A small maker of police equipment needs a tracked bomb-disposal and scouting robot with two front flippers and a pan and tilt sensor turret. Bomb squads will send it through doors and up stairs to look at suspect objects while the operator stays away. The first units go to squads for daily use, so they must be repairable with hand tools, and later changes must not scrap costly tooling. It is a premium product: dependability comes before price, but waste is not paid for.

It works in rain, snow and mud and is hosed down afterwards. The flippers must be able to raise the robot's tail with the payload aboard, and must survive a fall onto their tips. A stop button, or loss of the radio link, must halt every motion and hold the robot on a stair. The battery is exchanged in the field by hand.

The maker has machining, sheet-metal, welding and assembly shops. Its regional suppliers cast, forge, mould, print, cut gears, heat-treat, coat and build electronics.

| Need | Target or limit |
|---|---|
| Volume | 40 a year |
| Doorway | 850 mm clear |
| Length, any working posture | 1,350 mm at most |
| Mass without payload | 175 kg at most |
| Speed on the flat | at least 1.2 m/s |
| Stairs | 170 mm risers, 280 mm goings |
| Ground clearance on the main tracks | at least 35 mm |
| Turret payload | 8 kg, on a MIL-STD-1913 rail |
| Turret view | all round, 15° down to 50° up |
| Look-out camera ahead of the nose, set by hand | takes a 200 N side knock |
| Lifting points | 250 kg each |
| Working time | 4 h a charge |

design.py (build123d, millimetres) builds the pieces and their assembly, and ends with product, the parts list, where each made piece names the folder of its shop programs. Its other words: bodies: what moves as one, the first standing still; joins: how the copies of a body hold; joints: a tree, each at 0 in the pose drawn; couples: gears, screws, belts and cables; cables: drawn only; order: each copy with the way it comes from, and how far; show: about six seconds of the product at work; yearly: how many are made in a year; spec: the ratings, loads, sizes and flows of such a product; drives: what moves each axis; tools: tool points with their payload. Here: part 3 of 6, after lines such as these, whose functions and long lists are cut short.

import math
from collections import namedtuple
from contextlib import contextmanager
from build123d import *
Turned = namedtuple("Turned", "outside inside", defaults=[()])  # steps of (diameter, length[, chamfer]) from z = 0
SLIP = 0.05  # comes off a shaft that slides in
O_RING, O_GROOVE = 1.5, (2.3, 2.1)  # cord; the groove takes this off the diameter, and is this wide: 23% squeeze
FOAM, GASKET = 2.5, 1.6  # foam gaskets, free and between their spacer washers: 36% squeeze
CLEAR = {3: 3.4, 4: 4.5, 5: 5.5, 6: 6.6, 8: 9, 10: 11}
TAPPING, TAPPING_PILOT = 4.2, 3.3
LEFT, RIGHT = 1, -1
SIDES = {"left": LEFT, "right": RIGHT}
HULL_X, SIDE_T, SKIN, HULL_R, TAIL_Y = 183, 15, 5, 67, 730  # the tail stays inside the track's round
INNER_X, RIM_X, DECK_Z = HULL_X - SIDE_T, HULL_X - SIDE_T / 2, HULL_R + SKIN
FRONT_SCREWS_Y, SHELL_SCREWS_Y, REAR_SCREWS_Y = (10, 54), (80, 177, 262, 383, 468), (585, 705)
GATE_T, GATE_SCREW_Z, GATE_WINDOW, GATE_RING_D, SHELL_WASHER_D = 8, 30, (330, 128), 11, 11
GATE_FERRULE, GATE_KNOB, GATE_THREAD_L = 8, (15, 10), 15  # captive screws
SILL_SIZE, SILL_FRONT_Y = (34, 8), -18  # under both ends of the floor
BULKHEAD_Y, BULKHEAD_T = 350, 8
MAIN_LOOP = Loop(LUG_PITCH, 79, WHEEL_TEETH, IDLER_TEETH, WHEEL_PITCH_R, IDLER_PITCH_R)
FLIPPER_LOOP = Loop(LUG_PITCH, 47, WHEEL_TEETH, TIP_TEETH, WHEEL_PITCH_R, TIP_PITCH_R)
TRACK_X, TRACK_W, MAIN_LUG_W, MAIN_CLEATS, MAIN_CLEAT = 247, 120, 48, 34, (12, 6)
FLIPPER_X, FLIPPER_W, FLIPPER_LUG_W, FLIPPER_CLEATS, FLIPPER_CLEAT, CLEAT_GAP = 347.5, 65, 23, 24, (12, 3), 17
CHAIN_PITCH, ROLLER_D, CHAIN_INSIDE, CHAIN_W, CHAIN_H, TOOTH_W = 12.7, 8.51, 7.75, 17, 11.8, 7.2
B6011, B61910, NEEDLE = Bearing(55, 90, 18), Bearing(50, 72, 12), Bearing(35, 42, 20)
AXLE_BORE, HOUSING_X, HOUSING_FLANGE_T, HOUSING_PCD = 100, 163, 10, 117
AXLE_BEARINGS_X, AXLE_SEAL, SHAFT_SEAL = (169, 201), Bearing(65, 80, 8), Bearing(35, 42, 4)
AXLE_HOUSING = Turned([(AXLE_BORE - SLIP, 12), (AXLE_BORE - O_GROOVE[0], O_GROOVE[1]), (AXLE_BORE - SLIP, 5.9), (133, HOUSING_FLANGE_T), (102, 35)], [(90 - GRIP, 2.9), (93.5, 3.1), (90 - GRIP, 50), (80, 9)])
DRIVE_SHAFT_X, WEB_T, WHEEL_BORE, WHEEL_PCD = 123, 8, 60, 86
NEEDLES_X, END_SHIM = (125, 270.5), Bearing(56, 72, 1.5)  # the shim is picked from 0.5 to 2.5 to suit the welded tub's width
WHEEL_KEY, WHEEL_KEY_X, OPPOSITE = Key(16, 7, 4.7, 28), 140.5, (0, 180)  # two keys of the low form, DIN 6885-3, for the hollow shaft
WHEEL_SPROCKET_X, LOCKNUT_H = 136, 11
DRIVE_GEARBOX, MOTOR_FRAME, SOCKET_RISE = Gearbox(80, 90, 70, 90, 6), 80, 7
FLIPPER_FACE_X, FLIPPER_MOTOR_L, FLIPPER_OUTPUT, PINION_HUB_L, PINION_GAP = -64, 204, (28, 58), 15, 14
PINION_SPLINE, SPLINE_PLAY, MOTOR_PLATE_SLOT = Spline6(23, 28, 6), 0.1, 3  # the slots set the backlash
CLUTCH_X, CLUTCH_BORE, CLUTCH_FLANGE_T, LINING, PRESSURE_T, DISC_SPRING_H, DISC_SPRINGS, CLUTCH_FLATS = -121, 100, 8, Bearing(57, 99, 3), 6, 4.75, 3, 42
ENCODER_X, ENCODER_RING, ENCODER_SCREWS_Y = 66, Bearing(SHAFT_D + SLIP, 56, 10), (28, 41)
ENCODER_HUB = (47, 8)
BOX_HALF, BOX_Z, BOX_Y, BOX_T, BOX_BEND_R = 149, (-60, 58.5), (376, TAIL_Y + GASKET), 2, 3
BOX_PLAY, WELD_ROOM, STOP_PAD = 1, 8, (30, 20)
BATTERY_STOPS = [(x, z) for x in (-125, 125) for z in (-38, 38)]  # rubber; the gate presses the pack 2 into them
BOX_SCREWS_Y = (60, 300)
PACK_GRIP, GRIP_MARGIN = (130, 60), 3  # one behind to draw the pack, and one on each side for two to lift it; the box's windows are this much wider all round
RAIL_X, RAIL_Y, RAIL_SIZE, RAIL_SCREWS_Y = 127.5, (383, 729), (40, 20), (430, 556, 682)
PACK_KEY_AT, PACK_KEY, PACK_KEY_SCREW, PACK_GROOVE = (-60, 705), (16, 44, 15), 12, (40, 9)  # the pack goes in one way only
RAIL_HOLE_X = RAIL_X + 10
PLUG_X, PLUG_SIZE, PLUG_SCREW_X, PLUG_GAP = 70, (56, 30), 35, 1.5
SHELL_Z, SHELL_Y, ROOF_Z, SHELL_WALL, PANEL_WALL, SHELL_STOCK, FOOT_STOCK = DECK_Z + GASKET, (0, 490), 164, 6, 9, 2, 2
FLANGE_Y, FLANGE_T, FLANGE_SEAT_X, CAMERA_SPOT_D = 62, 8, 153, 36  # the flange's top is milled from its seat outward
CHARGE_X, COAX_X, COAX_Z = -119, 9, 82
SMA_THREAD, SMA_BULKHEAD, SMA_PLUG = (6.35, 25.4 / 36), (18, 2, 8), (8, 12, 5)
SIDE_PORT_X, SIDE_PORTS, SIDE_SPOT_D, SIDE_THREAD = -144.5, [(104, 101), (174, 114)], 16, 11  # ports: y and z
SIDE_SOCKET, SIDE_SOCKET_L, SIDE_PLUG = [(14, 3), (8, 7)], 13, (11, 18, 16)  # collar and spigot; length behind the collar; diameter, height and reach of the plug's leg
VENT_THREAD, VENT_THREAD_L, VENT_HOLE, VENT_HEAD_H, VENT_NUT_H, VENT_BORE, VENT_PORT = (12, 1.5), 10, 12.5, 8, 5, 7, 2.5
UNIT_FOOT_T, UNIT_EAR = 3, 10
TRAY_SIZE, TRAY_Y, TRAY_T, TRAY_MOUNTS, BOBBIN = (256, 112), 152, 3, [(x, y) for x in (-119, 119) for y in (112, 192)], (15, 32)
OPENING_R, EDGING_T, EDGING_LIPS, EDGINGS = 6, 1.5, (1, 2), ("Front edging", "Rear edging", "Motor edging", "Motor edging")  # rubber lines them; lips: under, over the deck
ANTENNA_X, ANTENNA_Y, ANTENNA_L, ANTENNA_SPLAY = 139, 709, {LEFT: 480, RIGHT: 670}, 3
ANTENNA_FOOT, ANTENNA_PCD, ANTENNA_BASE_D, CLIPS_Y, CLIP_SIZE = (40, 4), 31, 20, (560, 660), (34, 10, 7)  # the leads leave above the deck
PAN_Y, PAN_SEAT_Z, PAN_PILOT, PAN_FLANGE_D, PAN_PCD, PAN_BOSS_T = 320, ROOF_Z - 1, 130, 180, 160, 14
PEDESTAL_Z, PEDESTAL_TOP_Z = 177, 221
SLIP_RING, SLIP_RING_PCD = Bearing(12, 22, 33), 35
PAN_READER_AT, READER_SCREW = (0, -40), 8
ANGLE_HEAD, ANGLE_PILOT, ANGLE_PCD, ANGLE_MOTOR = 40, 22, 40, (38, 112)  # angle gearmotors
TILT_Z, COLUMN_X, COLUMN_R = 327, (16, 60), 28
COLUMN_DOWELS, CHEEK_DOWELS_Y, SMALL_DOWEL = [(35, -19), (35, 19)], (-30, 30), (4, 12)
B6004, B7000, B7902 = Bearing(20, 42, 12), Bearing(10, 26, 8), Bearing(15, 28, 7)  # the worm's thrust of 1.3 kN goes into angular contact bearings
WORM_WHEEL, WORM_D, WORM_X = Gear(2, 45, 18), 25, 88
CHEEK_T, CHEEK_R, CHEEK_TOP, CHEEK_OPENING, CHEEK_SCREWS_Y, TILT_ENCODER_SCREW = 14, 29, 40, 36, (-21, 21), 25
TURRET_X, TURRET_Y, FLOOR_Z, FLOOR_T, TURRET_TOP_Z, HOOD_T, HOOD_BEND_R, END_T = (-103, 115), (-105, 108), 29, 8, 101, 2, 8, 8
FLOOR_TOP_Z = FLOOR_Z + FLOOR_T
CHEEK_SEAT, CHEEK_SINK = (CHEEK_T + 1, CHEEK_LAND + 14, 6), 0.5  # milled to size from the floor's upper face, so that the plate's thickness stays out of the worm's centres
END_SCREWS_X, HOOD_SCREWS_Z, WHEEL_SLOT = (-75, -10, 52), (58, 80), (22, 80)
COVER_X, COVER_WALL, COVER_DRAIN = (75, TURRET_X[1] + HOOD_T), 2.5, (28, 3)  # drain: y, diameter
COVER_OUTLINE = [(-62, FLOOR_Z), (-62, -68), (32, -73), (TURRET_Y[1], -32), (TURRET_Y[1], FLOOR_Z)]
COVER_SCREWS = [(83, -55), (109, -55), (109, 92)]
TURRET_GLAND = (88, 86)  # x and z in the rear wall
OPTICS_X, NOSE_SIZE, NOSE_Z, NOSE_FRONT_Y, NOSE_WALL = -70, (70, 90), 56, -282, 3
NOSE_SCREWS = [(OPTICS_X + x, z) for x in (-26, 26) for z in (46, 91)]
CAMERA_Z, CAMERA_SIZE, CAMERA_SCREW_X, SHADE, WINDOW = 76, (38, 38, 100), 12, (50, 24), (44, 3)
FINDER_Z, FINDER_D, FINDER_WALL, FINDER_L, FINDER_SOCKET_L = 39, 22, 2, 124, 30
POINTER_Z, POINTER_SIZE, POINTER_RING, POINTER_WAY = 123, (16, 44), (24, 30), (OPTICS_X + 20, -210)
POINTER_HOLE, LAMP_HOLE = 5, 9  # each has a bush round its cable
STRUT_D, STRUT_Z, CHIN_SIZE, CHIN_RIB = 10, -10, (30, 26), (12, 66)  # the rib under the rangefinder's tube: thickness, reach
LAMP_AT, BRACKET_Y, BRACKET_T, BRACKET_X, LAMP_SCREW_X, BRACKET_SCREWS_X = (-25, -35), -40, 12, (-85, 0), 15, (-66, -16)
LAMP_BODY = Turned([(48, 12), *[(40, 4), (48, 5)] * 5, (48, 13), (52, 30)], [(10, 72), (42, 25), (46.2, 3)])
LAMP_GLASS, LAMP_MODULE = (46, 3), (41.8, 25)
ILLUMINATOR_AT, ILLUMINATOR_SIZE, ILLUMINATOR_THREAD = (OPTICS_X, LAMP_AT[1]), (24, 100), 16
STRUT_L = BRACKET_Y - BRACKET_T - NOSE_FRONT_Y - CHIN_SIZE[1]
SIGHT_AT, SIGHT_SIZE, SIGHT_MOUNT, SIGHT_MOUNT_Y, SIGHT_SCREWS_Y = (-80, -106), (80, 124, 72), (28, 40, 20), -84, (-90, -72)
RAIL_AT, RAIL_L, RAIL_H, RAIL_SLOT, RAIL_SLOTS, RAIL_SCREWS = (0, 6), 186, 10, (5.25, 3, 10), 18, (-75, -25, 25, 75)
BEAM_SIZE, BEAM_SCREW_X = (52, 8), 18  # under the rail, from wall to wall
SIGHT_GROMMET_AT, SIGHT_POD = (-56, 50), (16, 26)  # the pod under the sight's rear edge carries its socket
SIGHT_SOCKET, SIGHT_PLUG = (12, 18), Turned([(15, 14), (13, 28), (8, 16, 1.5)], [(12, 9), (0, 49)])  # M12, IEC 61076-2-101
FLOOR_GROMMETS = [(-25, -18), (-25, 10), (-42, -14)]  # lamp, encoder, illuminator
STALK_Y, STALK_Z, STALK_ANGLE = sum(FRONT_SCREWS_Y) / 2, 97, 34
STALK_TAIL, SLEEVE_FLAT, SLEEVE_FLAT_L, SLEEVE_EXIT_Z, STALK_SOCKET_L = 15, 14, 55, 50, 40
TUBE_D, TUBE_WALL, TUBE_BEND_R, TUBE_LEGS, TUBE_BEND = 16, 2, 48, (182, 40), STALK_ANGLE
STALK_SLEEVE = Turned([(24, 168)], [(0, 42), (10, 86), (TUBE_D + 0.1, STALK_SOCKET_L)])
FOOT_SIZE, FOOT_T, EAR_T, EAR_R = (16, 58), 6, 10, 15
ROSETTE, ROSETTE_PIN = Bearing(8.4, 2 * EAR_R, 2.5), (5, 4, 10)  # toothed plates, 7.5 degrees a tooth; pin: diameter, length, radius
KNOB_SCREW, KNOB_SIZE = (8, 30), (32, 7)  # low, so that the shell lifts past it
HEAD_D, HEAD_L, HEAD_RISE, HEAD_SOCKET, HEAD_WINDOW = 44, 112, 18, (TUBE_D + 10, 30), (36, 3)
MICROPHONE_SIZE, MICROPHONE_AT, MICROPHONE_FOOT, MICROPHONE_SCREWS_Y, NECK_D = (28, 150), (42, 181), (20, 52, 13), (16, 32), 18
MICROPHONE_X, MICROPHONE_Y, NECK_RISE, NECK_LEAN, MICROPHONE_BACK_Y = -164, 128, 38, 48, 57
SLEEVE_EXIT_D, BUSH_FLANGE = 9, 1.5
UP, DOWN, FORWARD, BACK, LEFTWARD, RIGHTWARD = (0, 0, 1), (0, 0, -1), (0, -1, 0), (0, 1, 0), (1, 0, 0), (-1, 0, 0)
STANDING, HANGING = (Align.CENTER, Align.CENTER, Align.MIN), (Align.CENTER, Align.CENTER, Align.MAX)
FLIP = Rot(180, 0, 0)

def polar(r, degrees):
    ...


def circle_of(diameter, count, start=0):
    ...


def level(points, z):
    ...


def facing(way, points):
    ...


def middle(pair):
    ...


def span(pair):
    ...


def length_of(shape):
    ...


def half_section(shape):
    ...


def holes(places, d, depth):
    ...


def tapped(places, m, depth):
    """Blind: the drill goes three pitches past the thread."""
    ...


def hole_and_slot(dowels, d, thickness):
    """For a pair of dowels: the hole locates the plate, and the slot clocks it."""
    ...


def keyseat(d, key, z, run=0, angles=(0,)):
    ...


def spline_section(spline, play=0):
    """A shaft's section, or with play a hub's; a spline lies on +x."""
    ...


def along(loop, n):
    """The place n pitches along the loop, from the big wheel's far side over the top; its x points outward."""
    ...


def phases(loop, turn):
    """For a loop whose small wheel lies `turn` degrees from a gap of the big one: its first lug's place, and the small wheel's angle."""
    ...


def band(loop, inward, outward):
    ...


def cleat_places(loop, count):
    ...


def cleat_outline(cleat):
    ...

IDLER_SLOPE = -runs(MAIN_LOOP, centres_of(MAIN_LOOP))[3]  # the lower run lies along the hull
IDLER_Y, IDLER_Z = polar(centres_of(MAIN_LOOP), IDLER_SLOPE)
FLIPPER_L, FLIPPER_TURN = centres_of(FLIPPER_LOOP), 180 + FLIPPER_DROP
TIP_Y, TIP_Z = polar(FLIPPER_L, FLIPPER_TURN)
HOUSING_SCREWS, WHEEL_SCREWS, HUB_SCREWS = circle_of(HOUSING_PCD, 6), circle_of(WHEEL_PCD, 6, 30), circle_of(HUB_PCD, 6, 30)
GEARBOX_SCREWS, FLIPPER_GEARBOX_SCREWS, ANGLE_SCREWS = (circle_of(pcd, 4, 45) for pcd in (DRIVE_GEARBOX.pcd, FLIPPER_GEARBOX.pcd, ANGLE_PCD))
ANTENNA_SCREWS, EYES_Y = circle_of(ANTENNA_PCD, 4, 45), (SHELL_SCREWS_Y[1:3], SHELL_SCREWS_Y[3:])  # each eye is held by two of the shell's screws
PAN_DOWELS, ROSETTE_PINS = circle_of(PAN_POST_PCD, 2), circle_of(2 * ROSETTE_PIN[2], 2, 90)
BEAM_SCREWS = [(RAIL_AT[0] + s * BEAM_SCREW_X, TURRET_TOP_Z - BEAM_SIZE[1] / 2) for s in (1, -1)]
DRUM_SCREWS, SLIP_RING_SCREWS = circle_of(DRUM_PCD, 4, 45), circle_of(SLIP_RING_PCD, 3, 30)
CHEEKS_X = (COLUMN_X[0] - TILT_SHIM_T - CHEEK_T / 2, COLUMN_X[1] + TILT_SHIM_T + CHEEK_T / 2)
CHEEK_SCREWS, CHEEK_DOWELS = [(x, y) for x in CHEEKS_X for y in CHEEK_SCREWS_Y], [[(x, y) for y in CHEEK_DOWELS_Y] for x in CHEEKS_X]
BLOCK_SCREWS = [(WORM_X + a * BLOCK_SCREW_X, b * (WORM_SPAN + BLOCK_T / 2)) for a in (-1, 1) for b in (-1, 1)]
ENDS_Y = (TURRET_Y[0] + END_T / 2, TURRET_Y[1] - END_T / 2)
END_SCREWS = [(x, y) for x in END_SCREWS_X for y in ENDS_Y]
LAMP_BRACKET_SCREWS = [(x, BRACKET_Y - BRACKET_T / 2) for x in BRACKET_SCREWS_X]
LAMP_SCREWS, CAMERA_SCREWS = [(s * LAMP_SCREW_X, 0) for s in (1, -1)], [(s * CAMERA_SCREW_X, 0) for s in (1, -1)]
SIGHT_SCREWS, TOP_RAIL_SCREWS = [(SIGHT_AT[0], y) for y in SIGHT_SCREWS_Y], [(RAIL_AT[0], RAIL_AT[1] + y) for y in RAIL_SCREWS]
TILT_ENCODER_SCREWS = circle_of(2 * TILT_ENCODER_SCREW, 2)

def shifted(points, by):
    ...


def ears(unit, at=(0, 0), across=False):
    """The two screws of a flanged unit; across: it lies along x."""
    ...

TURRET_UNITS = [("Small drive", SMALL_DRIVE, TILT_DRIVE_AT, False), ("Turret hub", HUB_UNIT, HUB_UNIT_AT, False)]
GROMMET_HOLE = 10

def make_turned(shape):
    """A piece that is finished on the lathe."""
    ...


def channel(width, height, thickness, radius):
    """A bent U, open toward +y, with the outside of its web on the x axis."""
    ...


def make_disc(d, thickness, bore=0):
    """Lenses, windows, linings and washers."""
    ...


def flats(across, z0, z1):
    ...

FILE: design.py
# ---------------------------------------------------------------- turret

def make_turret_floor():
    with BuildPart() as floor:
        with BuildSketch():
            with Locations((middle(TURRET_X), middle(TURRET_Y))):
                Rectangle(span(TURRET_X), span(TURRET_Y))
            with Locations((WORM_X, 0)):
                RectangleRounded(*WHEEL_SLOT, 4, mode=Mode.SUBTRACT)
        extrude(amount=FLOOR_T)
        with BuildSketch():
            with Locations(*((x, 0) for x in CHEEKS_X)):
                RectangleRounded(*CHEEK_SEAT)
        extrude(amount=CHEEK_SINK, mode=Mode.SUBTRACT)
        holes(level(CHEEK_SCREWS, FLOOR_T), CLEAR[6], FLOOR_T)
        holes(level(LAMP_BRACKET_SCREWS, FLOOR_T), CLEAR[5], FLOOR_T)
        holes(level(END_SCREWS + COVER_SCREWS, FLOOR_T), CLEAR[4], FLOOR_T)
        holes(level(BLOCK_SCREWS, FLOOR_T), 5, FLOOR_T)
        for dowels in CHEEK_DOWELS:
            hole_and_slot(dowels, SMALL_DOWEL[0], FLOOR_T)
        holes(level([p for _, *unit in TURRET_UNITS for p in ears(*unit)], FLOOR_T), 4, FLOOR_T)
        holes(level(FLOOR_GROMMETS, FLOOR_T), GROMMET_HOLE, FLOOR_T)
    return floor.part


def make_turret_end(front):
    """Its x and y are the turret's x and z."""
    with BuildPart() as end:
        with BuildSketch() as outline:
            with Locations((middle(TURRET_X), FLOOR_TOP_Z)):
                Rectangle(span(TURRET_X), TURRET_TOP_Z - FLOOR_TOP_Z, align=(Align.CENTER, Align.MIN))
            fillet(outline.vertices().group_by(Axis.Y)[-1], HOOD_BEND_R + 0.5)
        extrude(amount=END_T)
        tapped(facing(FORWARD, [(x, FLOOR_TOP_Z, END_T / 2) for x in END_SCREWS_X]), 4, 10)
        for x, way in zip(TURRET_X, (RIGHTWARD, LEFTWARD)):
            tapped(facing(way, [(x, z, END_T / 2) for z in HOOD_SCREWS_Z]), 4, 8)
        holes(level(BEAM_SCREWS, END_T), CLEAR[4], END_T)
        if front:
            holes(level(NOSE_SCREWS + shifted(CAMERA_SCREWS, (OPTICS_X, CAMERA_Z)), END_T), CLEAR[4], END_T)
            holes(level([(OPTICS_X, CAMERA_Z), (OPTICS_X + 13, FLOOR_TOP_Z + 12)], END_T), 13, END_T)
        else:
            holes(level([TURRET_GLAND], END_T), 16, END_T)
    return end.part


def make_turret_front():
    return make_turret_end(True)


def make_turret_rear():
    return make_turret_end(False)


def make_hood():
    top = TURRET_TOP_Z + HOOD_T
    section = Plane((middle(TURRET_X), TURRET_Y[0], top), x_dir=LEFTWARD, z_dir=BACK) * channel(span(TURRET_X) + 2 * HOOD_T, top - FLOOR_Z, HOOD_T, HOOD_BEND_R)
    with BuildPart() as hood:
        extrude(section, span(TURRET_Y), dir=BACK)
        holes(level(SIGHT_SCREWS, top), CLEAR[5], HOOD_T)
        holes(level(TOP_RAIL_SCREWS, top), CLEAR[5], HOOD_T)
        holes(level([SIGHT_GROMMET_AT], top), GROMMET_HOLE, HOOD_T)
        for x, s in zip(TURRET_X, (-1, 1)):
            holes(facing((s, 0, 0), [(x + s * HOOD_T, y, z) for y in ENDS_Y for z in HOOD_SCREWS_Z]), CLEAR[4], HOOD_T)
    return hood.part


def make_roof_beam():
    """Carries the top rail's load into both end walls."""
    (width, thickness), ends = BEAM_SIZE, (TURRET_Y[0] + END_T, TURRET_Y[1] - END_T)
    with BuildPart() as beam:
        with Locations((RAIL_AT[0], middle(ends))):
            Box(width, span(ends), thickness, align=STANDING)
        holes(level(TOP_RAIL_SCREWS, thickness), CLEAR[5], thickness)
        for y, way in zip(ends, (FORWARD, BACK)):
            tapped(facing(way, [(x, y, thickness / 2) for x, _ in BEAM_SCREWS]), 4, 10)
    return beam.part


def make_gear_cover():
    """Open at the top; it slides up over the worm wheel, with a slot for the axle that the cheek shuts. It drains at its lowest point."""
    with BuildPart() as cover:
        with BuildSketch(Plane.YZ.offset(COVER_X[0])) as outline:
            Polygon(*COVER_OUTLINE, align=None)
            fillet(outline.vertices().filter_by(lambda v: v.Y < 0), 12)
        extrude(amount=span(COVER_X))
        fillet(cover.faces().sort_by(Axis.X)[-1].edges().filter_by(lambda e: e.center().Z < FLOOR_Z - 1), 5)
        offset(amount=-COVER_WALL, openings=cover.faces().sort_by(Axis.Z)[-1])
        with BuildSketch(Plane.YZ.offset(COVER_X[0])):
            with Locations((0, FLOOR_Z / 2)):
                SlotCenterToCenter(FLOOR_Z, B6004.bore + 2, rotation=90)
        extrude(amount=COVER_WALL, mode=Mode.SUBTRACT)
        with Locations(*level(COVER_SCREWS, FLOOR_Z)):
            Box(12, 10, 16, align=HANGING)
        holes(level(COVER_SCREWS, FLOOR_Z), TAPPING_PILOT, 14)
        holes([Pos(middle(COVER_X), COVER_DRAIN[0], 0)], COVER_DRAIN[1], TILT_Z - PEDESTAL_TOP_Z)
    return cover.part


def make_turret_nose():
    """Holds window, rangefinder tube and pointer. Its z points forward from the turret's front; x and y are the turret's x and z."""
    length, (width, height) = TURRET_Y[0] - NOSE_FRONT_Y, NOSE_SIZE
    with BuildPart() as nose:
        with BuildSketch():
            with Locations((OPTICS_X, NOSE_Z)):
                RectangleRounded(width, height, 10)
        extrude(amount=length)
        fillet(nose.edges().group_by(Axis.Z)[-1], 6)
        with Locations((OPTICS_X, CAMERA_Z, length - 6)):
            Cone(SHADE[0] / 2, SHADE[0] / 2 - 1, SHADE[1] + 6, align=STANDING)
        with BuildSketch(Plane.XY.offset(length - CHIN_SIZE[1])):
            with Locations((OPTICS_X, (STRUT_Z + NOSE_Z - height / 2) / 2 + 2)):
                RectangleRounded(CHIN_SIZE[0], NOSE_Z - height / 2 - STRUT_Z + 20, 8)
        extrude(amount=CHIN_SIZE[1])
        with BuildSketch(Plane.ZY.offset(-OPTICS_X)):
            under_tube = FINDER_Z - FINDER_D / 2 - 0.3
            Polygon((length - 6, STRUT_Z + 7), (length + 12, STRUT_Z + 7), (length + CHIN_RIB[1], under_tube - 2), (length + CHIN_RIB[1], under_tube), (length - 6, under_tube), align=None)
        extrude(amount=CHIN_RIB[0] / 2, both=True)
        with BuildSketch(Plane.XY.offset(length - POINTER_RING[1] + 8)):
            with Locations((OPTICS_X, POINTER_Z)):
                Circle(POINTER_RING[0] / 2)
                Rectangle(12, POINTER_Z - NOSE_Z - height / 2 + 4, align=(Align.CENTER, Align.MAX))
        extrude(amount=POINTER_RING[1])
        with BuildSketch():
            with Locations((OPTICS_X, NOSE_Z)):
                RectangleRounded(width - 2 * NOSE_WALL, height - 2 * NOSE_WALL, 10 - NOSE_WALL)
        extrude(amount=length - 2 * NOSE_WALL, mode=Mode.SUBTRACT)
        with BuildSketch():  # shuts the part below the turret's front wall
            with Locations((OPTICS_X, NOSE_Z)):
                RectangleRounded(width, height, 10)
            split(bisect_by=Plane.XZ.offset(-FLOOR_TOP_Z - 1), keep=Keep.TOP)
        extrude(amount=NOSE_WALL)
        with Locations(*level(NOSE_SCREWS, 0)):
            Cylinder(6.5, 18, align=STANDING)
        with Locations((OPTICS_X, FINDER_Z, length - FINDER_SOCKET_L)):
            Cylinder(14, FINDER_SOCKET_L - 1, align=STANDING)
        holes([place * FLIP for place in level(NOSE_SCREWS, 0)], TAPPING_PILOT, 15)
        holes([Pos(OPTICS_X, CAMERA_Z, length + SHADE[1])], WINDOW[0] - 6, SHADE[1] + 2 * NOSE_WALL)
        holes([Pos(OPTICS_X, CAMERA_Z, length + SHADE[1])], WINDOW[0] + 0.3, SHADE[1] - 6)
        holes([Pos(OPTICS_X, FINDER_Z, length)], FINDER_D + 0.3, FINDER_SOCKET_L)
        holes([Pos(OPTICS_X, POINTER_Z, length + 8)], POINTER_SIZE[0] + 0.2, POINTER_RING[1])
        holes([Pos(OPTICS_X, STRUT_Z, length)], CLEAR[5], CHIN_SIZE[1])
        holes(facing(BACK, [(POINTER_WAY[0], NOSE_Z + height / 2, TURRET_Y[0] - POINTER_WAY[1])]), POINTER_HOLE, NOSE_WALL + 1)
    return nose.part


def make_window():
    return make_disc(*WINDOW)


def make_finder_tube():
    return make_disc(FINDER_D, FINDER_L, FINDER_D - 2 * FINDER_WALL)


def make_lamp_bracket():
    """Its x and y are the turret's x and z."""
    low = LAMP_AT[1] - 25
    with BuildPart() as bracket:
        with BuildSketch() as outline:
            Polygon((BRACKET_X[0], FLOOR_Z), (BRACKET_X[0], low), (BRACKET_X[1], low), (BRACKET_X[1], FLOOR_Z), align=None)
            fillet(outline.vertices().filter_by(lambda v: v.Y < 0), 12)
        extrude(amount=BRACKET_T)
        holes(level(shifted(LAMP_SCREWS, LAMP_AT), BRACKET_T), CLEAR[4], BRACKET_T)
        holes(level([LAMP_AT], BRACKET_T), LAMP_HOLE, BRACKET_T)
        holes(level([ILLUMINATOR_AT], BRACKET_T), ILLUMINATOR_THREAD, BRACKET_T)
        holes(level([(OPTICS_X, STRUT_Z)], BRACKET_T), CLEAR[5], BRACKET_T)
        tapped(facing(BACK, [(x, FLOOR_Z, BRACKET_T / 2) for x in BRACKET_SCREWS_X]), 5, 14)
    return bracket.part


def make_lamp_body():
    with BuildPart() as body:
        revolve(half_section(LAMP_BODY), Axis.Z)
        tapped([place * FLIP for place in level(LAMP_SCREWS, 0)], 4, 10)
    return body.part


def make_lamp_glass():
    return make_disc(*LAMP_GLASS)


def make_strut():
    with BuildPart() as strut:
        Cylinder(STRUT_D / 2, STRUT_L, align=STANDING)
        tapped([Pos(0, 0, STRUT_L), FLIP], 5, 16)
    return strut.part


def make_sight_mount():
    width, length, height = SIGHT_MOUNT
    with BuildPart() as mount:
        with BuildSketch():
            RectangleRounded(width, length, 6)
        extrude(amount=height)
        holes(level([(0, y - SIGHT_MOUNT_Y) for y in SIGHT_SCREWS_Y], height), CLEAR[5], height)
    return mount.part


RAIL_SECTION = [(7.8, 0), (7.8, 4), (10.6, 6.8), (10.6, 7.3), (7.9, RAIL_H)]  # MIL-STD-1913, one half
RAIL_SECTION += [(-x, z) for x, z in RAIL_SECTION[::-1]]


def make_top_rail():
    slot_w, slot_depth, slot_pitch = RAIL_SLOT
    with BuildPart() as rail:
        with BuildSketch(Plane.XZ):
            Polygon(*RAIL_SECTION, align=None)
        extrude(amount=RAIL_L / 2, both=True)
        with Locations((0, 0, RAIL_H)), GridLocations(0, slot_pitch, 1, RAIL_SLOTS):
            Box(24, slot_w, slot_depth, align=HANGING, mode=Mode.SUBTRACT)
        holes(level([(0, y) for y in RAIL_SCREWS], RAIL_H), 5, RAIL_H)
    return rail.part


# ---------------------------------------------------------------- stalk and microphone

def make_stalk_foot():
    """Built about the pivot, which is its z; its y points up."""
    drop = STALK_Z - DECK_Z
    with BuildPart() as foot:
        with Locations((0, -drop, 0)):
            Box(FOOT_SIZE[1], FOOT_T, FOOT_SIZE[0], align=(Align.CENTER, Align.MIN, Align.MIN))
        with BuildSketch():
            Circle(EAR_R)
            Rectangle(2 * EAR_R, drop, align=(Align.CENTER, Align.MAX))
        extrude(amount=EAR_T)
        fillet(foot.edges().filter_by(Axis.Z).filter_by(lambda e: abs(e.center().Y + drop - FOOT_T) < 0.01 and abs(abs(e.center().X) - EAR_R) < 0.01), 2)
        holes([Pos(0, 0, EAR_T)], KNOB_SCREW[0], EAR_T)
        holes(level(ROSETTE_PINS, EAR_T), ROSETTE_PIN[0] + SLIP, EAR_T)
        holes(facing(BACK, [(y - STALK_Y, FOOT_T - drop, SIDE_T / 2) for y in FRONT_SCREWS_Y]), CLEAR[6], FOOT_T)
    return foot.part


def make_stalk_sleeve():
    """The pivot crosses it along y; the cable leaves on +x."""
    radius = STALK_SLEEVE.outside[0][0] / 2
    with BuildPart() as sleeve:
        revolve(half_section(STALK_SLEEVE), Axis.Z)
        flats(SLEEVE_FLAT, 0, SLEEVE_FLAT_L)
        holes(facing(BACK, [(0, radius, STALK_TAIL)]), KNOB_SCREW[0] + 0.2, 2 * radius)
        holes(facing(BACK, [(0, radius, STALK_TAIL + z) for _, z in ROSETTE_PINS]), ROSETTE_PIN[0] + SLIP, 2 * radius)
        holes(facing(LEFTWARD, [(radius, 0, SLEEVE_EXIT_Z)]), SLEEVE_EXIT_D, radius)
    return sleeve.part


def make_stalk_tube():
    """Starts along z and bends toward -x."""
    with BuildPart() as tube:
        with BuildLine(Plane.XZ) as path:
            lower = Line((0, 0), (0, TUBE_LEGS[0]))
            bend = CenterArc((-TUBE_BEND_R, TUBE_LEGS[0]), TUBE_BEND_R, 0, TUBE_BEND)
            PolarLine(bend @ 1, TUBE_LEGS[1], 90 + TUBE_BEND)
        with BuildSketch():
            Circle(TUBE_D / 2)
            Circle(TUBE_D / 2 - TUBE_WALL, mode=Mode.SUBTRACT)
        sweep(path=path.line)
    return tube.part


def make_camera_head():
    """Its origin is the tube's end, its z looks ahead and its x up."""
    socket_d, socket_l = HEAD_SOCKET
    with BuildPart() as head:
        with Locations((HEAD_RISE, 0, 0)):
            Cylinder(HEAD_D / 2, HEAD_L, align=STANDING)
        fillet(head.edges().filter_by(GeomType.CIRCLE).sort_by(Axis.Z)[0], 8)
        fillet(head.edges().filter_by(GeomType.CIRCLE).sort_by(Axis.Z)[-1], 2)
        with Locations((0, 0, -socket_l)):
            Cylinder(socket_d / 2, socket_l + 18, align=STANDING)
        with Locations(*facing(FORWARD, [(0, 0, 8 - socket_l)])):
            Cylinder(6, socket_d / 2 + 3, align=STANDING)
        holes([Pos(HEAD_RISE, 0, HEAD_L)], HEAD_WINDOW[0] + 0.3, 8)
        holes([Pos(HEAD_RISE, 0, HEAD_L)], 30.3, HEAD_L - 34)
        holes([Pos(HEAD_RISE - 2, 0, 34)], 24, 28)
        holes([Pos(0, 0, 0)], TUBE_D + 0.3, socket_l)
        holes([Pos(1, 0, 15)], 12, 15)
        holes(facing(FORWARD, [(0, -socket_d / 2 - 3, 8 - socket_l)]), 5, socket_d / 2)
    return head.part


def make_head_window():
    return make_disc(*HEAD_WINDOW)


def microphone_neck():
    with BuildLine(Plane.YZ) as neck:
        Line((0, 0), (0, NECK_RISE))
        TangentArc((0, NECK_RISE), (-NECK_LEAN, MICROPHONE_AT[1] - SHELL_Z - FLANGE_T), tangent=(0, 1))
    return neck.line


def make_microphone_housing():
    """Its origin is the lower end of its neck. The cable runs down its neck, and leaves it at the back."""
    (d, length), (foot_w, foot_l, foot_t), neck = MICROPHONE_SIZE, MICROPHONE_FOOT, microphone_neck()
    y, z = MICROPHONE_AT[0] - MICROPHONE_Y, MICROPHONE_AT[1] - SHELL_Z - FLANGE_T
    with BuildPart() as housing:
        with Locations(*facing(BACK, [(0, y, z)])):
            Cylinder(d / 2, length)
        fillet(housing.edges().filter_by(GeomType.CIRCLE).sort_by(Axis.Y)[-1], 8)
        with BuildSketch():
            Circle(NECK_D / 2)
        sweep(path=neck)
        with BuildSketch():
            with Locations((0, foot_l / 2 - NECK_D / 2 - 4)):
                RectangleRounded(foot_w, foot_l, 5)
        extrude(amount=foot_t)
        with BuildSketch():
            Circle(4.5)
        sweep(path=neck, mode=Mode.SUBTRACT)
        holes(facing(FORWARD, [(0, y - length / 2, z)]), 22.3, length - 6)
        holes(facing(BACK, [(0, NECK_D / 2 + 1, SIDE_PORTS[1][1] - SHELL_Z - FLANGE_T)]), CLEAR[6], NECK_D / 2)
        holes(level([(0, y) for y in MICROPHONE_SCREWS_Y], foot_t), CLEAR[4], foot_t)
    return housing.part


# ---------------------------------------------------------------- bought parts, to their catalogue sizes

SOCKET_KEY = {3: 2.5, 4: 3, 5: 4, 6: 5, 8: 6, 10: 8}
SPANNER = {6: 10, 8: 13, 12: 17}
CAP_HEAD = {3: 5.5, 4: 7, 5: 8.5, 6: 10, 8: 13, 10: 16}
BUTTON_HEAD = {3: 5.7, 4: 7.6, 5: 9.5, 6: 10.5, 8: 14, 10: 17.5}


def screw_body(m, length, head, key=0, key_depth=0):
    """head: (r, z) from the shank outward and back to the axis."""
    with BuildPart() as screw:
        with BuildSketch(Plane.XZ):
            Polygon((0, -length), (0.4 * m, -length), (m / 2, 0.1 * m - length), *head, align=None)
        revolve(axis=Axis.Z)
        if key:
            with BuildSketch(Plane.XY.offset(head[-1][1])):
                RegularPolygon(key / 2, 6, major_radius=False)
            extrude(amount=-key_depth, mode=Mode.SUBTRACT)
    return screw.part


def make_cap_screw(m, length):
    r = CAP_HEAD[m] / 2
    return screw_body(m, length, [(m / 2, 0), (r, 0), (r, 0.9 * m), (r - 0.09 * m, m), (0, m)], SOCKET_KEY[m], 0.55 * m)


def make_button_screw(m, length):
    r, h = BUTTON_HEAD[m] / 2, 0.55 * m
    return screw_body(m, length, [(m / 2, 0), (r, 0), (r, 0.15 * h), (0.8 * r, 0.65 * h), (0.5 * r, h), (0, h)], 0.62 * m, 0.6 * h)


def make_hex_screw(m, length):
    with BuildPart() as screw:
        with BuildSketch():
            RegularPolygon(SPANNER[m] / 2, 6, major_radius=False)
        extrude(amount=0.66 * m)
        Cylinder(m / 2, length, align=HANGING)
    return screw.part


def make_flat_screw(m, length):
    return screw_body(m, length, [(m / 2, -0.62 * m), (1.12 * m, 0), (0, 0)], 0.62 * m, 0.4 * m)


def make_set_screw(m, length):
    return screw_body(m, length, [(m / 2, 0), (0, 0)], m / 2, 0.4 * length)


def make_tapping_screw(d, length):
    with BuildPart() as screw:
        with BuildSketch(Plane.XZ):
            Polygon((0, -length), (0.4, -length), (d / 2, 0.8 * d - length), (d / 2, 0), (4, 0), (4, 2), (2.6, 3.5), (0, 3.5), align=None)
        revolve(axis=Axis.Z)
    return screw.part


def make_knob_screw(m, length, d, height, lobes):
    with BuildPart() as knob:
        with BuildSketch():
            Circle(d / 2)
            with PolarLocations(d * 0.58, lobes):
                Circle(d * 0.15, mode=Mode.SUBTRACT)
        extrude(amount=height)
        Cylinder(m / 2, length, align=HANGING)
    return knob.part


def make_battery_stop():
    with BuildPart() as stop:
        Cylinder(STOP_PAD[0] / 2, STOP_PAD[1], align=STANDING)
        Cylinder(4, BULKHEAD_T, align=HANGING)
    return stop.part


def make_gate_screw():
    """The ferrule stays in the gate and holds the screw captive."""
    d, height = GATE_KNOB
    with BuildPart() as screw:
        Cylinder(d / 2, height, align=STANDING)
        Cylinder((GATE_FERRULE + SLIP) / 2, GATE_T - 1, align=HANGING)
        Cylinder(3, GATE_T + GASKET + GATE_THREAD_L, align=HANGING)
        with BuildSketch(Plane.XY.offset(height)):
            RegularPolygon(SOCKET_KEY[6] / 2, 6, major_radius=False)
        extrude(amount=-4, mode=Mode.SUBTRACT)
    return screw.part


def make_nut(m, height, collar_top=0):
    with BuildPart() as nut:
        with BuildSketch():
            RegularPolygon(SPANNER[m] / 2, 6, major_radius=False)
        extrude(amount=height)
        if collar_top:
            Cylinder(0.45 * SPANNER[m], collar_top, align=STANDING)
        Cylinder(m / 2, max(height, collar_top), align=STANDING, mode=Mode.SUBTRACT)
    return nut.part


def make_stud(m, length):
    return screw_body(m, length, [(m / 2, 0), (0, 0)])


def make_vent():  # its membrane and its O-ring aren't drawn
    """It stands on a wall whose outer face is z = 0; air passes up its bore and out through the flats."""
    d, port_z = VENT_THREAD[0], VENT_HEAD_H / 2
    with BuildPart() as vent:
        with BuildSketch():
            RegularPolygon(SPANNER[d] / 2, 6, major_radius=False)
        extrude(amount=VENT_HEAD_H)
        Cylinder(d / 2, VENT_THREAD_L, align=HANGING)
        holes([Pos(0, 0, port_z + VENT_PORT)], VENT_BORE, VENT_HEAD_H + VENT_THREAD_L)
        with Locations((0, 0, port_z)):
            with PolarLocations(0, 6, 30):
                Cylinder(VENT_PORT / 2, SPANNER[d], rotation=(0, 90, 0), align=STANDING, mode=Mode.SUBTRACT)
    return vent.part


def make_coax_bulkhead():
    """Screwed into a wall whose outer face is z = 0."""
    inside, collar, outside = SMA_BULKHEAD
    with BuildPart() as bulkhead:
        with BuildSketch():
            RegularPolygon(5.5, 6, major_radius=False, rotation=30)
        extrude(amount=collar)
        with Locations((0, 0, -inside)):
            Cylinder(SMA_THREAD[0] / 2, inside + collar + outside, align=STANDING)
    return bulkhead.part


def make_coax_plug():
    nut, ferrule, screwed_on = SMA_PLUG
    with BuildPart() as body:
        with BuildSketch():
            RegularPolygon(4, 6, major_radius=False)
        extrude(amount=nut)
        Cylinder(2.5, nut + ferrule, align=STANDING)
        holes([FLIP], SMA_THREAD[0], screwed_on)
    return body.part


def make_side_plug():
    """Its coupling nut is at z = 0, and its leg points along -x."""
    d, height, reach = SIDE_PLUG
    with BuildPart() as body:
        Cylinder(d / 2, height, align=STANDING)
        with Locations(*facing(RIGHTWARD, [(0, 0, height - d / 2)])):
            Cylinder(d / 2 - 1.5, reach, align=STANDING)
        holes([FLIP], *SIDE_SOCKET[1])
    return body.part


def make_cable_clip():
    with BuildPart() as clip:
        Box(*CLIP_SIZE, align=STANDING)
        holes([Pos(0, 0, CLIP_SIZE[2])], CLEAR[4], CLIP_SIZE[2])
        with Locations(*level([(s * COAX_X, 0) for s in (1, -1)], 0)):
            Box(4, CLIP_SIZE[1], 4, align=STANDING, mode=Mode.SUBTRACT)
    return clip.part


def make_rosette():
    """Its toothed face is at z = 0, and its two pins behind. The teeth aren't drawn"""
    with BuildPart() as plate:
        Cylinder(ROSETTE.outside / 2, ROSETTE.width, align=STANDING)
        holes([Pos(0, 0, ROSETTE.width)], ROSETTE.bore, ROSETTE.width)
        with Locations(*level(ROSETTE_PINS, ROSETTE.width)):
            Cylinder(ROSETTE_PIN[0] / 2, ROSETTE_PIN[1], align=STANDING)
    return plate.part


def make_clinch_nut():
    with BuildPart() as nut:
        Cylinder(7.9 / 2, 2, align=STANDING)
        Cylinder(5.4 / 2, 0.9, align=HANGING)
        holes([Pos(0, 0, 2)], 4, 2.9)
    return nut.part


def make_o_ring(bore):
    return Torus((bore + O_RING) / 2, O_RING / 2)


def make_insert(m, length):
    with BuildPart() as insert:
        Cylinder((m + 1) / 2, length, align=HANGING)
        holes([Pos()], m, length)
    return insert.part


def make_locknut(bore, outside, height):
    with BuildPart() as nut:
        with BuildSketch():
            Circle(outside / 2)
            Circle(bore / 2, mode=Mode.SUBTRACT)
            with PolarLocations(outside / 2, 4):
                Rectangle(6, 7, mode=Mode.SUBTRACT)
        extrude(amount=height)
    return nut.part


def make_disc_spring():
    with BuildPart() as spring:
        with BuildSketch(Plane.XZ):
            Polygon((25.5, DISC_SPRING_H), (25.5, DISC_SPRING_H - 4), (42, 0), (43, 0), (43, 4), (27, DISC_SPRING_H), align=None)
        revolve(axis=Axis.Z)
    return spring.part


def make_circlip(bore, outside, thickness):
    with BuildPart() as clip:
        with BuildSketch():
            Circle(outside / 2)
            Circle(bore / 2, mode=Mode.SUBTRACT)
            Rectangle(outside, bore / 6, align=(Align.MAX, Align.CENTER), mode=Mode.SUBTRACT)
        extrude(amount=thickness)
    return clip.part


def make_key(key):
    with BuildPart() as piece:
        with BuildSketch(Plane.YZ):
            with Locations((0, key.length / 2)):
                SlotOverall(key.length, key.width, rotation=90)
        extrude(amount=key.height)
    return piece.part


def make_dowel(d, length):
    return make_turned(Turned([(d, length, d / 10)]))


def race_d(bearing):
    return bearing.bore + 0.32 * (bearing.outside - bearing.bore)


def make_inner_ring(bearing):
    return make_turned(Turned([(race_d(bearing), bearing.width, 0)], [(bearing.bore, bearing.width, 0.3)]))


def make_outer_ring(bearing):
    return make_turned(Turned([(bearing.outside, bearing.width, 0.3)], [(race_d(bearing) + 0.1, bearing.width, 0)]))


def make_sleeve(size, play=0):
    """Needle bearings, lip seals and encoder rings."""
    return make_turned(Turned([(size.outside, size.width, 0.3)], [(size.bore + play, size.width, 0)]))


def make_v_ring():
    with BuildPart() as ring:
        with BuildSketch(Plane.XZ):
            Polygon((52.8, 7), (52.8, 2), (57, 2), (60, 0), (61.5, 0), (58, 3.5), (60, 4), (60, 7), align=None)
        revolve(axis=Axis.Z)
    return ring.part


def make_chain(loop):
    with BuildPart() as chain:
        plates = band(loop, CHAIN_H / 2, CHAIN_H / 2)
        for way in (1, -1):
            extrude(Pos(0, 0, way * CHAIN_INSIDE / 2) * plates, (CHAIN_W - CHAIN_INSIDE) / 2, dir=(0, 0, way))
        with Locations(*(along(loop, phases(loop, 0)[0] + n) for n in range(loop.count))):
            Cylinder(ROLLER_D / 2, CHAIN_INSIDE)
    return chain.part


def make_gearmotor(box, length, shaft_d):
    """Planetary gearbox, brushless motor, brake and encoder behind the face at z = 0; the socket is on +y."""
    with BuildPart() as motor:
        for z, depth, size in ((0, 18, box.square), (16 - box.length, 16, box.square), (-box.length, length - box.length - 55, MOTOR_FRAME)):
            with BuildSketch(Plane.XY.offset(z)) as square:
                Rectangle(size, size)
                chamfer(square.vertices(), 4 if z > -box.length else 9)
            extrude(amount=-depth)
        Cylinder(box.square / 2 - 1, box.length, align=HANGING)
        Cylinder(MOTOR_FRAME / 2 - 2, length, align=HANGING)
        Cylinder(box.pilot / 2 - SLIP / 2, 3, align=STANDING)
        with Locations((0, MOTOR_FRAME / 2 - 6, 6 - length)):
            Box(22, 2 * SOCKET_RISE + 6, 16, align=(Align.CENTER, Align.MIN, Align.MIN))
        holes([Pos(0, 0, 3)], shaft_d + 0.1, 33)
        holes(level(circle_of(box.pcd, 4, 45), 0), box.thread, 2 * box.thread)
    return motor.part


def make_output(size, key, key_z, inside=29):
    d, length = size
    with BuildPart() as shaft:
        with Locations((0, 0, -inside)):
            Cylinder(d / 2, length + inside, align=STANDING)
        if key:
            keyseat(d, key, key_z)
        else:
            with Locations((-3.5, 0, 6)):
                Box(2, d, length, align=(Align.MAX, Align.CENTER, Align.MIN), mode=Mode.SUBTRACT)
    return shaft.part

def make_splined_output(inside=29):
    d, length = FLIPPER_OUTPUT
    with BuildPart() as shaft:
        with Locations((0, 0, -inside)):
            Cylinder(d / 2, inside + PINION_GAP, align=STANDING)
        extrude(spline_section(PINION_SPLINE), length, dir=UP)
    return shaft.part


def make_angle_gearmotor(shaft_d):
    """The face is at z = 0; planetary stage, motor and encoder lie along -x."""
    d, length = ANGLE_MOTOR
    with BuildPart() as motor:
        Box(ANGLE_HEAD, ANGLE_HEAD, ANGLE_HEAD, align=HANGING)
        with Locations(*facing(RIGHTWARD, [(-ANGLE_HEAD / 2, 0, -ANGLE_HEAD / 2)])):
            Cylinder(d / 2, length - 22, align=STANDING)
            Cylinder(d / 2 - 2, length, align=STANDING)
        Cylinder(ANGLE_PILOT / 2 - SLIP / 2, 2, align=STANDING)
        holes([Pos(0, 0, 2)], shaft_d + 0.1, 22)
        holes(level(ANGLE_SCREWS, 0), 3, 8)
    return motor.part


def make_flipper_encoder_ring():
    hub_d, hub_l = ENCODER_HUB
    with BuildPart() as ring:
        revolve(half_section(Turned([(ENCODER_RING.outside, ENCODER_RING.width), ENCODER_HUB], [(ENCODER_RING.bore, ENCODER_RING.width + hub_l)])), Axis.Z)
        holes(facing(RIGHTWARD, [(-hub_d / 2, 0, ENCODER_RING.width + hub_l / 2)]), 4, hub_d / 4)
    return ring.part


def make_flipper_reader():
    """Stands on the floor under the encoder's ring; its foot reaches under the motor."""
    with BuildPart() as head:
        with Locations((0, 6, -HULL_R)):
            for length, height in ((40, 20), (28, 50)):
                Box(14, length, height, align=(Align.CENTER, Align.MIN, Align.MIN))
        Cylinder(ENCODER_RING.outside / 2 + 1, 20, rotation=(0, 90, 0), mode=Mode.SUBTRACT)
        holes([Pos(0, y, -HULL_R) * FLIP for y in ENCODER_SCREWS_Y], 4, 9)
    return head.part


def make_pan_reader():
    with BuildPart() as head:
        Box(2 * READER_SCREW + 8, 7, 4.5, align=STANDING)
        holes(level([(s * READER_SCREW, 0) for s in (1, -1)], 4.5), 3, 4.5)
    return head.part


def make_tilt_encoder():
    with BuildPart() as case:
        Cylinder(18, 11, align=STANDING)
        with BuildSketch():
            SlotCenterToCenter(2 * TILT_ENCODER_SCREW, 8)
        extrude(amount=3)
        holes([Pos(0, 0, 11)], 26.1, 11)
        holes(level(TILT_ENCODER_SCREWS, 3), CLEAR[3], 3)
    return case.part


def make_slip_ring():
    with BuildPart() as stator:
        Cylinder(SLIP_RING.outside / 2, SLIP_RING.width, align=HANGING)
        Cylinder(22, 2.5, align=HANGING)
        holes([Pos()], SLIP_RING.bore, 20)
        holes(level(SLIP_RING_SCREWS, 0), CLEAR[3], 2.5)
    return stator.part


def make_unit(unit, fins=False):
    """A boxed electrical unit on a foot with two ears; its sockets are in its sides."""
    with BuildPart() as box:
        with BuildSketch():
            RectangleRounded(unit.width, unit.length, 3)
        extrude(amount=UNIT_FOOT_T)
        with BuildSketch():
            RectangleRounded(unit.width, unit.length - 2 * UNIT_EAR, 2)
        extrude(amount=unit.height)
        holes(level(ears(unit), UNIT_FOOT_T), CLEAR[4], UNIT_FOOT_T)
        if fins:
            with Locations((0, 0, unit.height)), GridLocations(7, 0, int(unit.width / 7) - 1, 1):
                Box(3.5, unit.length, 2.5, align=HANGING, mode=Mode.SUBTRACT)
    return box.part


def make_bobbin():
    with BuildPart() as mount:
        Cylinder(BOBBIN[0] / 2, BOBBIN[1], align=STANDING)
        Cylinder(2, SKIN, align=HANGING)
        holes([Pos(0, 0, BOBBIN[1])], 4, 7)
    return mount.part


def make_grommet(panel, cable_d):
    return make_turned(Turned([(12, 1.5, 0), (GROMMET_HOLE, panel, 0), (14, 1.5, 0)], [(cable_d, panel + 3)]))


def make_edging(length, width):
    """Round an opening in the deck, whose underside is z = 0."""
    with BuildPart() as edging:
        for z, height, lip in ((-EDGING_T, EDGING_T, EDGING_LIPS[0]), (0, SKIN, 0), (SKIN, EDGING_T, EDGING_LIPS[1])):
            with BuildSketch(Plane.XY.offset(z)):
                RectangleRounded(length + 2 * lip, width + 2 * lip, OPENING_R + lip)
                RectangleRounded(length - 2 * EDGING_T, width - 2 * EDGING_T, OPENING_R - EDGING_T, mode=Mode.SUBTRACT)
            extrude(amount=height)
    return edging.part


def make_bush(hole, bore, length):
    """A rubber cable bush, a little over the size of its hole, which begins at z = 0."""
    with BuildPart() as bush:
        Cylinder(1.03 * hole / 2, length, align=HANGING)
        Cylinder(1.25 * hole / 2, BUSH_FLANGE, align=STANDING)
        holes([Pos(0, 0, BUSH_FLANGE)], bore, length + BUSH_FLANGE)
    return bush.part


def make_gland():
    with BuildPart() as gland:
        with BuildSketch():
            RegularPolygon(9.5, 6, major_radius=False)
        extrude(amount=3.5)
        with Locations((0, 0, -8)):
            add(make_turned(Turned([(16, 8, 0), (15.2, 5.5, 0), (21.2, 19.5, 2.5)], [(7, 33, 0)])))
        holes([Pos(0, 0, 4)], 7, 5)
    return gland.part


def make_battery():
    """Its origin is on its underside, at the front. The plug is in front, a grip behind and on each side, and the groove for the key on top."""
    half, height = BOX_HALF - BOX_T, span(BOX_Z) - BOX_T
    with BuildPart() as pack:
        with BuildSketch(Plane.XZ):
            with Locations((0, height / 2)):
                RectangleRounded(2 * half, height, 5)
        extrude(amount=-span(BOX_Y))
        with Locations((PACK_KEY_AT[0], 0, height)):
            Box(PACK_GROOVE[0], span(BOX_Y), PACK_GROOVE[1], align=(Align.CENTER, Align.MIN, Align.MAX), mode=Mode.SUBTRACT)
        with Locations((PLUG_X, 0, -BOX_Z[0] - BOX_T)):
            Box(40, 12, 20, align=(Align.CENTER, Align.MAX, Align.CENTER))
        grips = [Pos(0, span(BOX_Y), height / 2)] + [Pos(s * half, span(BOX_Y) / 2, height / 2) * Rot(0, 0, -90 * s) for s in (1, -1)]
        with Locations(*grips):
            Box(PACK_GRIP[0], 35, PACK_GRIP[1], align=(Align.CENTER, Align.MAX, Align.CENTER), mode=Mode.SUBTRACT)
        with Locations(*(grip * Pos(0, -8, 8) for grip in grips)):
            Cylinder(6, PACK_GRIP[0] + 2, rotation=(0, 90, 0))
        for s in (1, -1):
            holes(facing((s, 0, 0), [(s * half, y, span(BOX_Z) / 2 - BOX_T) for y in BOX_SCREWS_Y]), 6, 12)
    return pack.part


def make_battery_socket():
    reach = BOX_Y[0] - BULKHEAD_Y - BULKHEAD_T - PLUG_GAP
    with BuildPart() as socket:
        Box(*PLUG_SIZE, reach, align=STANDING)
        Box(2 * PLUG_SCREW_X + 14, PLUG_SIZE[1], 4, align=STANDING)
        with Locations((0, 0, reach)):
            Box(40.4, 20.4, 12.5, align=HANGING, mode=Mode.SUBTRACT)
        holes(level([(s * PLUG_SCREW_X, 0) for s in (1, -1)], 4), CLEAR[5], 4)
    return socket.part


def make_panel_part(thread, behind, front, hollow=()):
    """Screwed into a wall whose outer face is z = 0."""
    steps = [(thread - 3, behind - 12), (thread, 12, 0), *front]
    with BuildPart() as piece:
        with Locations((0, 0, -behind)):
            add(make_turned(Turned(steps)))
        for d, depth in hollow:
            holes([Pos(0, 0, sum(step[1] for step in front))], d, depth)
    return piece.part


def make_antenna(s):
    """The whip leans outward from the top of its base; the lead leaves the base's side."""
    with BuildPart() as antenna:
        add(make_turned(Turned([ANTENNA_FOOT, (ANTENNA_BASE_D, 12, 2)])))
        holes(level(ANTENNA_SCREWS, ANTENNA_FOOT[1]), CLEAR[4], ANTENNA_FOOT[1])
        with Locations(Pos(0, 0, 14) * Rot(0, s * ANTENNA_SPLAY, 0)):
            add(make_turned(Turned([(12, 52, 1), (5.5, ANTENNA_L[s] - 80, 0), (9, 14, 2.5)])))
    return antenna.part


def make_zoom_camera():
    with BuildPart() as camera:
        Box(*CAMERA_SIZE, align=STANDING)
        Cylinder(17, CAMERA_SIZE[2] + 66, align=STANDING)
        holes([place * FLIP for place in level(CAMERA_SCREWS, 0)], 4, 8)
    return camera.part


def make_barrel(d, length, lens=0):
    """Small cameras, lasers, lamps and microphones; they look along +z."""
    return make_turned(Turned([(d, length)], [(0, length - 2), (lens, 2)] if lens else ()))


def make_sight():
    width, length, height = SIGHT_SIZE
    with BuildPart() as sight:
        with BuildSketch():
            RectangleRounded(width, length, 14)
        extrude(amount=height, taper=3)
        fillet(sight.edges().group_by(Axis.Z)[-1], 10)
        fillet(sight.edges().group_by(Axis.Z)[0], 9)
        with Locations(*facing(BACK, [(SIGHT_GROMMET_AT[0] - SIGHT_AT[0], length / 2, 0)])):
            Cylinder(SIGHT_POD[0] / 2, SIGHT_POD[1], align=HANGING)
            Cylinder(SIGHT_SOCKET[0] / 2, SIGHT_SOCKET[1], align=STANDING)
        holes(facing(FORWARD, [(0, -length / 2, height / 2)]), 44, 9)
        holes(level([(0, y - SIGHT_AT[1]) for y in SIGHT_SCREWS_Y], 10), 5, 10)
    return sight.part


# ---------------------------------------------------------------- where everything goes, in the order of assembly
# Every screw in metal goes in with medium thread-locker, which also seals the through holes; it isn't listed as a join
# Nose cover, deck, hatch, pan ring, pedestal, turret walls and nose, hood, gear cover, lamp, panel fittings and the motors' screw heads are bedded in non-setting sealant, which isn't drawn

def stance():
    def corners(place, loop, count, cleat):
        return [(place * at * Pos(*p)).position for at in cleat_places(loop, count) for p in cleat_outline(cleat)[1:3]]

    front = corners(Rot(0, 0, FLIPPER_TURN), FLIPPER_LOOP, FLIPPER_CLEATS, FLIPPER_CLEAT)
    rear = corners(Rot(0, 0, IDLER_SLOPE), MAIN_LOOP, MAIN_CLEATS, MAIN_CLEAT)
    lowest = lambda points, a: min(p.Y * math.cos(a) - p.X * math.sin(a) for p in points)
    pitch = 0
    for _ in range(12):
        pitch += (lowest(rear, pitch) - lowest(front, pitch)) / (IDLER_Y - TIP_Y)
    return Pos(0, 0, -lowest(rear, pitch)) * Rot(-math.degrees(pitch), 0, 0)


STANCE = stance()
TURRET = Pos(0, PAN_Y, TILT_Z)
PLACES, BODIES, JOINS, JOINTS, COUPLES, ORDER = {}, {"hull": []}, [], [], [], []
BENCHES = [ORDER]


def point(at):
    return [round(v, 4) for v in (STANCE * Pos(*at)).position]


def heading(way):
    return [round(v, 6) for v in (STANCE * Pos(*way)).position - STANCE.position]


def axis_of(place, way=UP):
    return tuple(round(v, 6) for v in (place * Pos(*way)).position - place.position)


def side(s, x=0, y=0, z=0, turn=0):
    """On side s at x from the middle: z points outward, and x to the rear until it is turned upward by `turn`."""
    return Pos(s * x, y, z) * Rot(turn, 0, 0) * Plane((0, 0, 0), x_dir=BACK, z_dir=(s, 0, 0)).location


def ahead(x, y, z):
    """z points forward, y up."""
    return Pos(x, y, z) * Plane.XZ.location


def astern(x, y, z):
    return ahead(x, y, z) * Rot(0, 180, 0)


def pattern(place, points, z=0):
    return [place * at for at in level(points, z)]


def fit(piece, places, body="hull"):
    known = PLACES.setdefault(piece, [])
    names = [f"{piece}-{len(known) + k + 1}" for k in range(len(places))]
    known += places
    BODIES.setdefault(body, []).extend(names)
    return names


def step(names, way, travel=100, **how):
    """way: where it comes from, or several moves from its place outward."""
    moves = {"path": [heading(move) for move in way]} if isinstance(way, list) else {"from": heading(way), "travel": travel}
    BENCHES[-1].append({"put": names, **(how or moves)})


def put(piece, places, body="hull", way=None, travel=100, join=None, **how):
    """Fits copies of a piece, each from its own +z unless a way is given. Gives the first one's name."""
    places = places if isinstance(places, list) else [places]
    names = fit(piece, places, body)
    ways = [way or axis_of(place) for place in places]
    for k, own in enumerate(ways):
        if own not in ways[:k]:
            step([name for name, other in zip(names, ways) if other == own], own, travel, **how)
    if join:
        JOINS.extend([name, *join] for name in names)
    return names[0]


def screws(kind, m, length, places, body="hull", way=None):
    return put(f"{kind} screw M{m}x{length}" if kind != "Tapping" else f"Tapping screw {m}x{length}", places, body, way, length + 5)


def pair(first, first_place, first_body, second, second_place, second_body, way, travel=100):
    """The fixed and the moving part of one bought unit."""
    names = fit(first, [first_place], first_body) + fit(second, [second_place], second_body)
    step(names, way, travel)
    return names


def bearing(size, place, way, inner, outer):
    """inner, outer: the body of each ring, and the copy that it is pressed on or in."""
    names = pair(f"Inner ring {size}", place, inner[0], f"Outer ring {size}", place, outer[0], way)
    JOINS.extend([name, host, "press"] for name, (_, host) in zip(names, (inner, outer)) if host)
    return names


def next_copy(piece):
    return f"{piece}-{len(PLACES.get(piece, [])) + 1}"


@contextmanager
def bench(name, way, travel=200):
    """What is put inside is built aside first."""
    BENCHES.append([])
    yield
    steps = BENCHES.pop()
    BENCHES[-1].append({"group": name, "steps": steps})
    step(["@" + name], way, travel)


def hinge(name, on, at, axis=LEFTWARD, moves=None, **more):
    JOINTS.append({"name": name, "type": "hinge", "on": on, "moves": moves or name, "at": point(at), "axis": heading(axis), **more})


def key_on(piece, place, shaft_d, key, body, way=None):
    return put(piece, place * Pos(shaft_d / 2 - key.seat, 0, 0), body, way or axis_of(place, LEFTWARD), 20)


def set_screw(m, length, place, shaft_r, body):
    """It comes in from the place's -x side, and bears on the shaft or on a key."""
    screws("Set", m, length, place * Pos(-shaft_r - length, 0, 0) * Rot(0, -90, 0), body)


def boxed_units(units, frame, body):
    for piece, unit, at, across in units:
        put(piece, frame * Pos(*at) * Rot(0, 0, 90 * across), body)
        screws("Cap", 4, 8, pattern(frame, ears(unit, at, across), UNIT_FOOT_T), body)


def lay_tub():
    """MIG fillet welds inside, and from below along the keels; the bores and threads are cut afterwards."""
    floor = put("Floor", Pos(0, 0, -DECK_Z))
    plates = [put("Left side plate", side(LEFT, INNER_X), way=UP, join=(floor, "weld")), put("Right side plate", side(LEFT, -HULL_X), way=UP, join=(floor, "weld"))]
    wall = put("Bulkhead", ahead(0, BULKHEAD_Y + BULKHEAD_T, 0), way=UP, travel=200, join=(floor, "weld"))
    JOINS.extend([wall, plate, "weld"] for plate in plates)
    put("Sill", level([(0, y + SILL_SIZE[0] / 2) for y in (SILL_FRONT_Y, TAIL_Y - SILL_SIZE[0])], -DECK_Z - SILL_SIZE[1]), way=DOWN, join=(floor, "weld"))
    socket = astern(PLUG_X, BULKHEAD_Y + BULKHEAD_T, 0)
    put("Battery socket", socket)
    screws("Cap", 5, 12, pattern(socket, [(s * PLUG_SCREW_X, 0) for s in (1, -1)], 4))
    put("Battery stop", [astern(x, BULKHEAD_Y + BULKHEAD_T, z) for x, z in BATTERY_STOPS], travel=30)
    lay_rails(-1)


def lay_rails(over):
    for s in SIDES.values():
        rail = Pos(s * RAIL_X, middle(RAIL_Y), over * HULL_R) * Plane((0, 0, 0), x_dir=(s, 0, 0), z_dir=(0, 0, -over)).location
        put("Battery rail", rail)
        screws("Flat", 4, 12, pattern(rail, [(RAIL_HOLE_X - RAIL_X, y - middle(RAIL_Y)) for y in RAIL_SCREWS_Y], BOX_Z[0] + HULL_R))


def lay_axle(hand, s):
    wheel, outward, inward = f"{hand} drive", (s, 0, 0), (-s, 0, 0)
    hinge(wheel, "hull", (s * TRACK_X, 0, 0))
    shaft = next_copy("Drive shaft")
    with bench(f"{hand} axle unit", outward):
        housing = put("Axle housing", side(s, HOUSING_X))
        put("Axle O ring", side(s, HOUSING_X + AXLE_HOUSING.outside[0][1] + O_GROOVE[1] / 2), in_place="opened")  # stretched over the spigot
        bearing(6011, side(s, AXLE_BEARINGS_X[1]), inward, (wheel, shaft), ("hull", housing))
        put("Axle spacer", side(s, AXLE_BEARINGS_X[0] + B6011.width), wheel, inward)
        bearing(6011, side(s, AXLE_BEARINGS_X[0]), inward, (wheel, shaft), ("hull", housing))
        put("Circlip 90", side(s, AXLE_BEARINGS_X[0] - 3), way=inward, join=(housing, "snap"))
        put("Axle seal", side(s, HOUSING_X + length_of(AXLE_HOUSING) - AXLE_SEAL.width), join=(housing, "press"))
    screws("Cap", 8, 25, pattern(side(s, HULL_X), HOUSING_SCREWS, HOUSING_FLANGE_T))
    with bench(f"{hand} drive shaft", outward):
        put("Drive shaft", side(s, DRIVE_SHAFT_X), wheel)
        for x, way in zip(NEEDLES_X, (inward, outward)):
            put("Needle bearing", side(s, x), wheel, way, join=(shaft, "press"))
    from_inside = [(-s * 60, 0, 0), (0, 0, 200)]
    for a in OPPOSITE:
        key_on("Key 16x7x28", side(s, WHEEL_KEY_X, turn=a), B6011.bore, WHEEL_KEY, wheel, [(0, *polar(5.5, a)), *from_inside])
    put("Wheel sprocket", side(s, WHEEL_SPROCKET_X), wheel, from_inside)
    put("Locknut KM11", side(s, WHEEL_SPROCKET_X - LOCKNUT_H), wheel, from_inside)
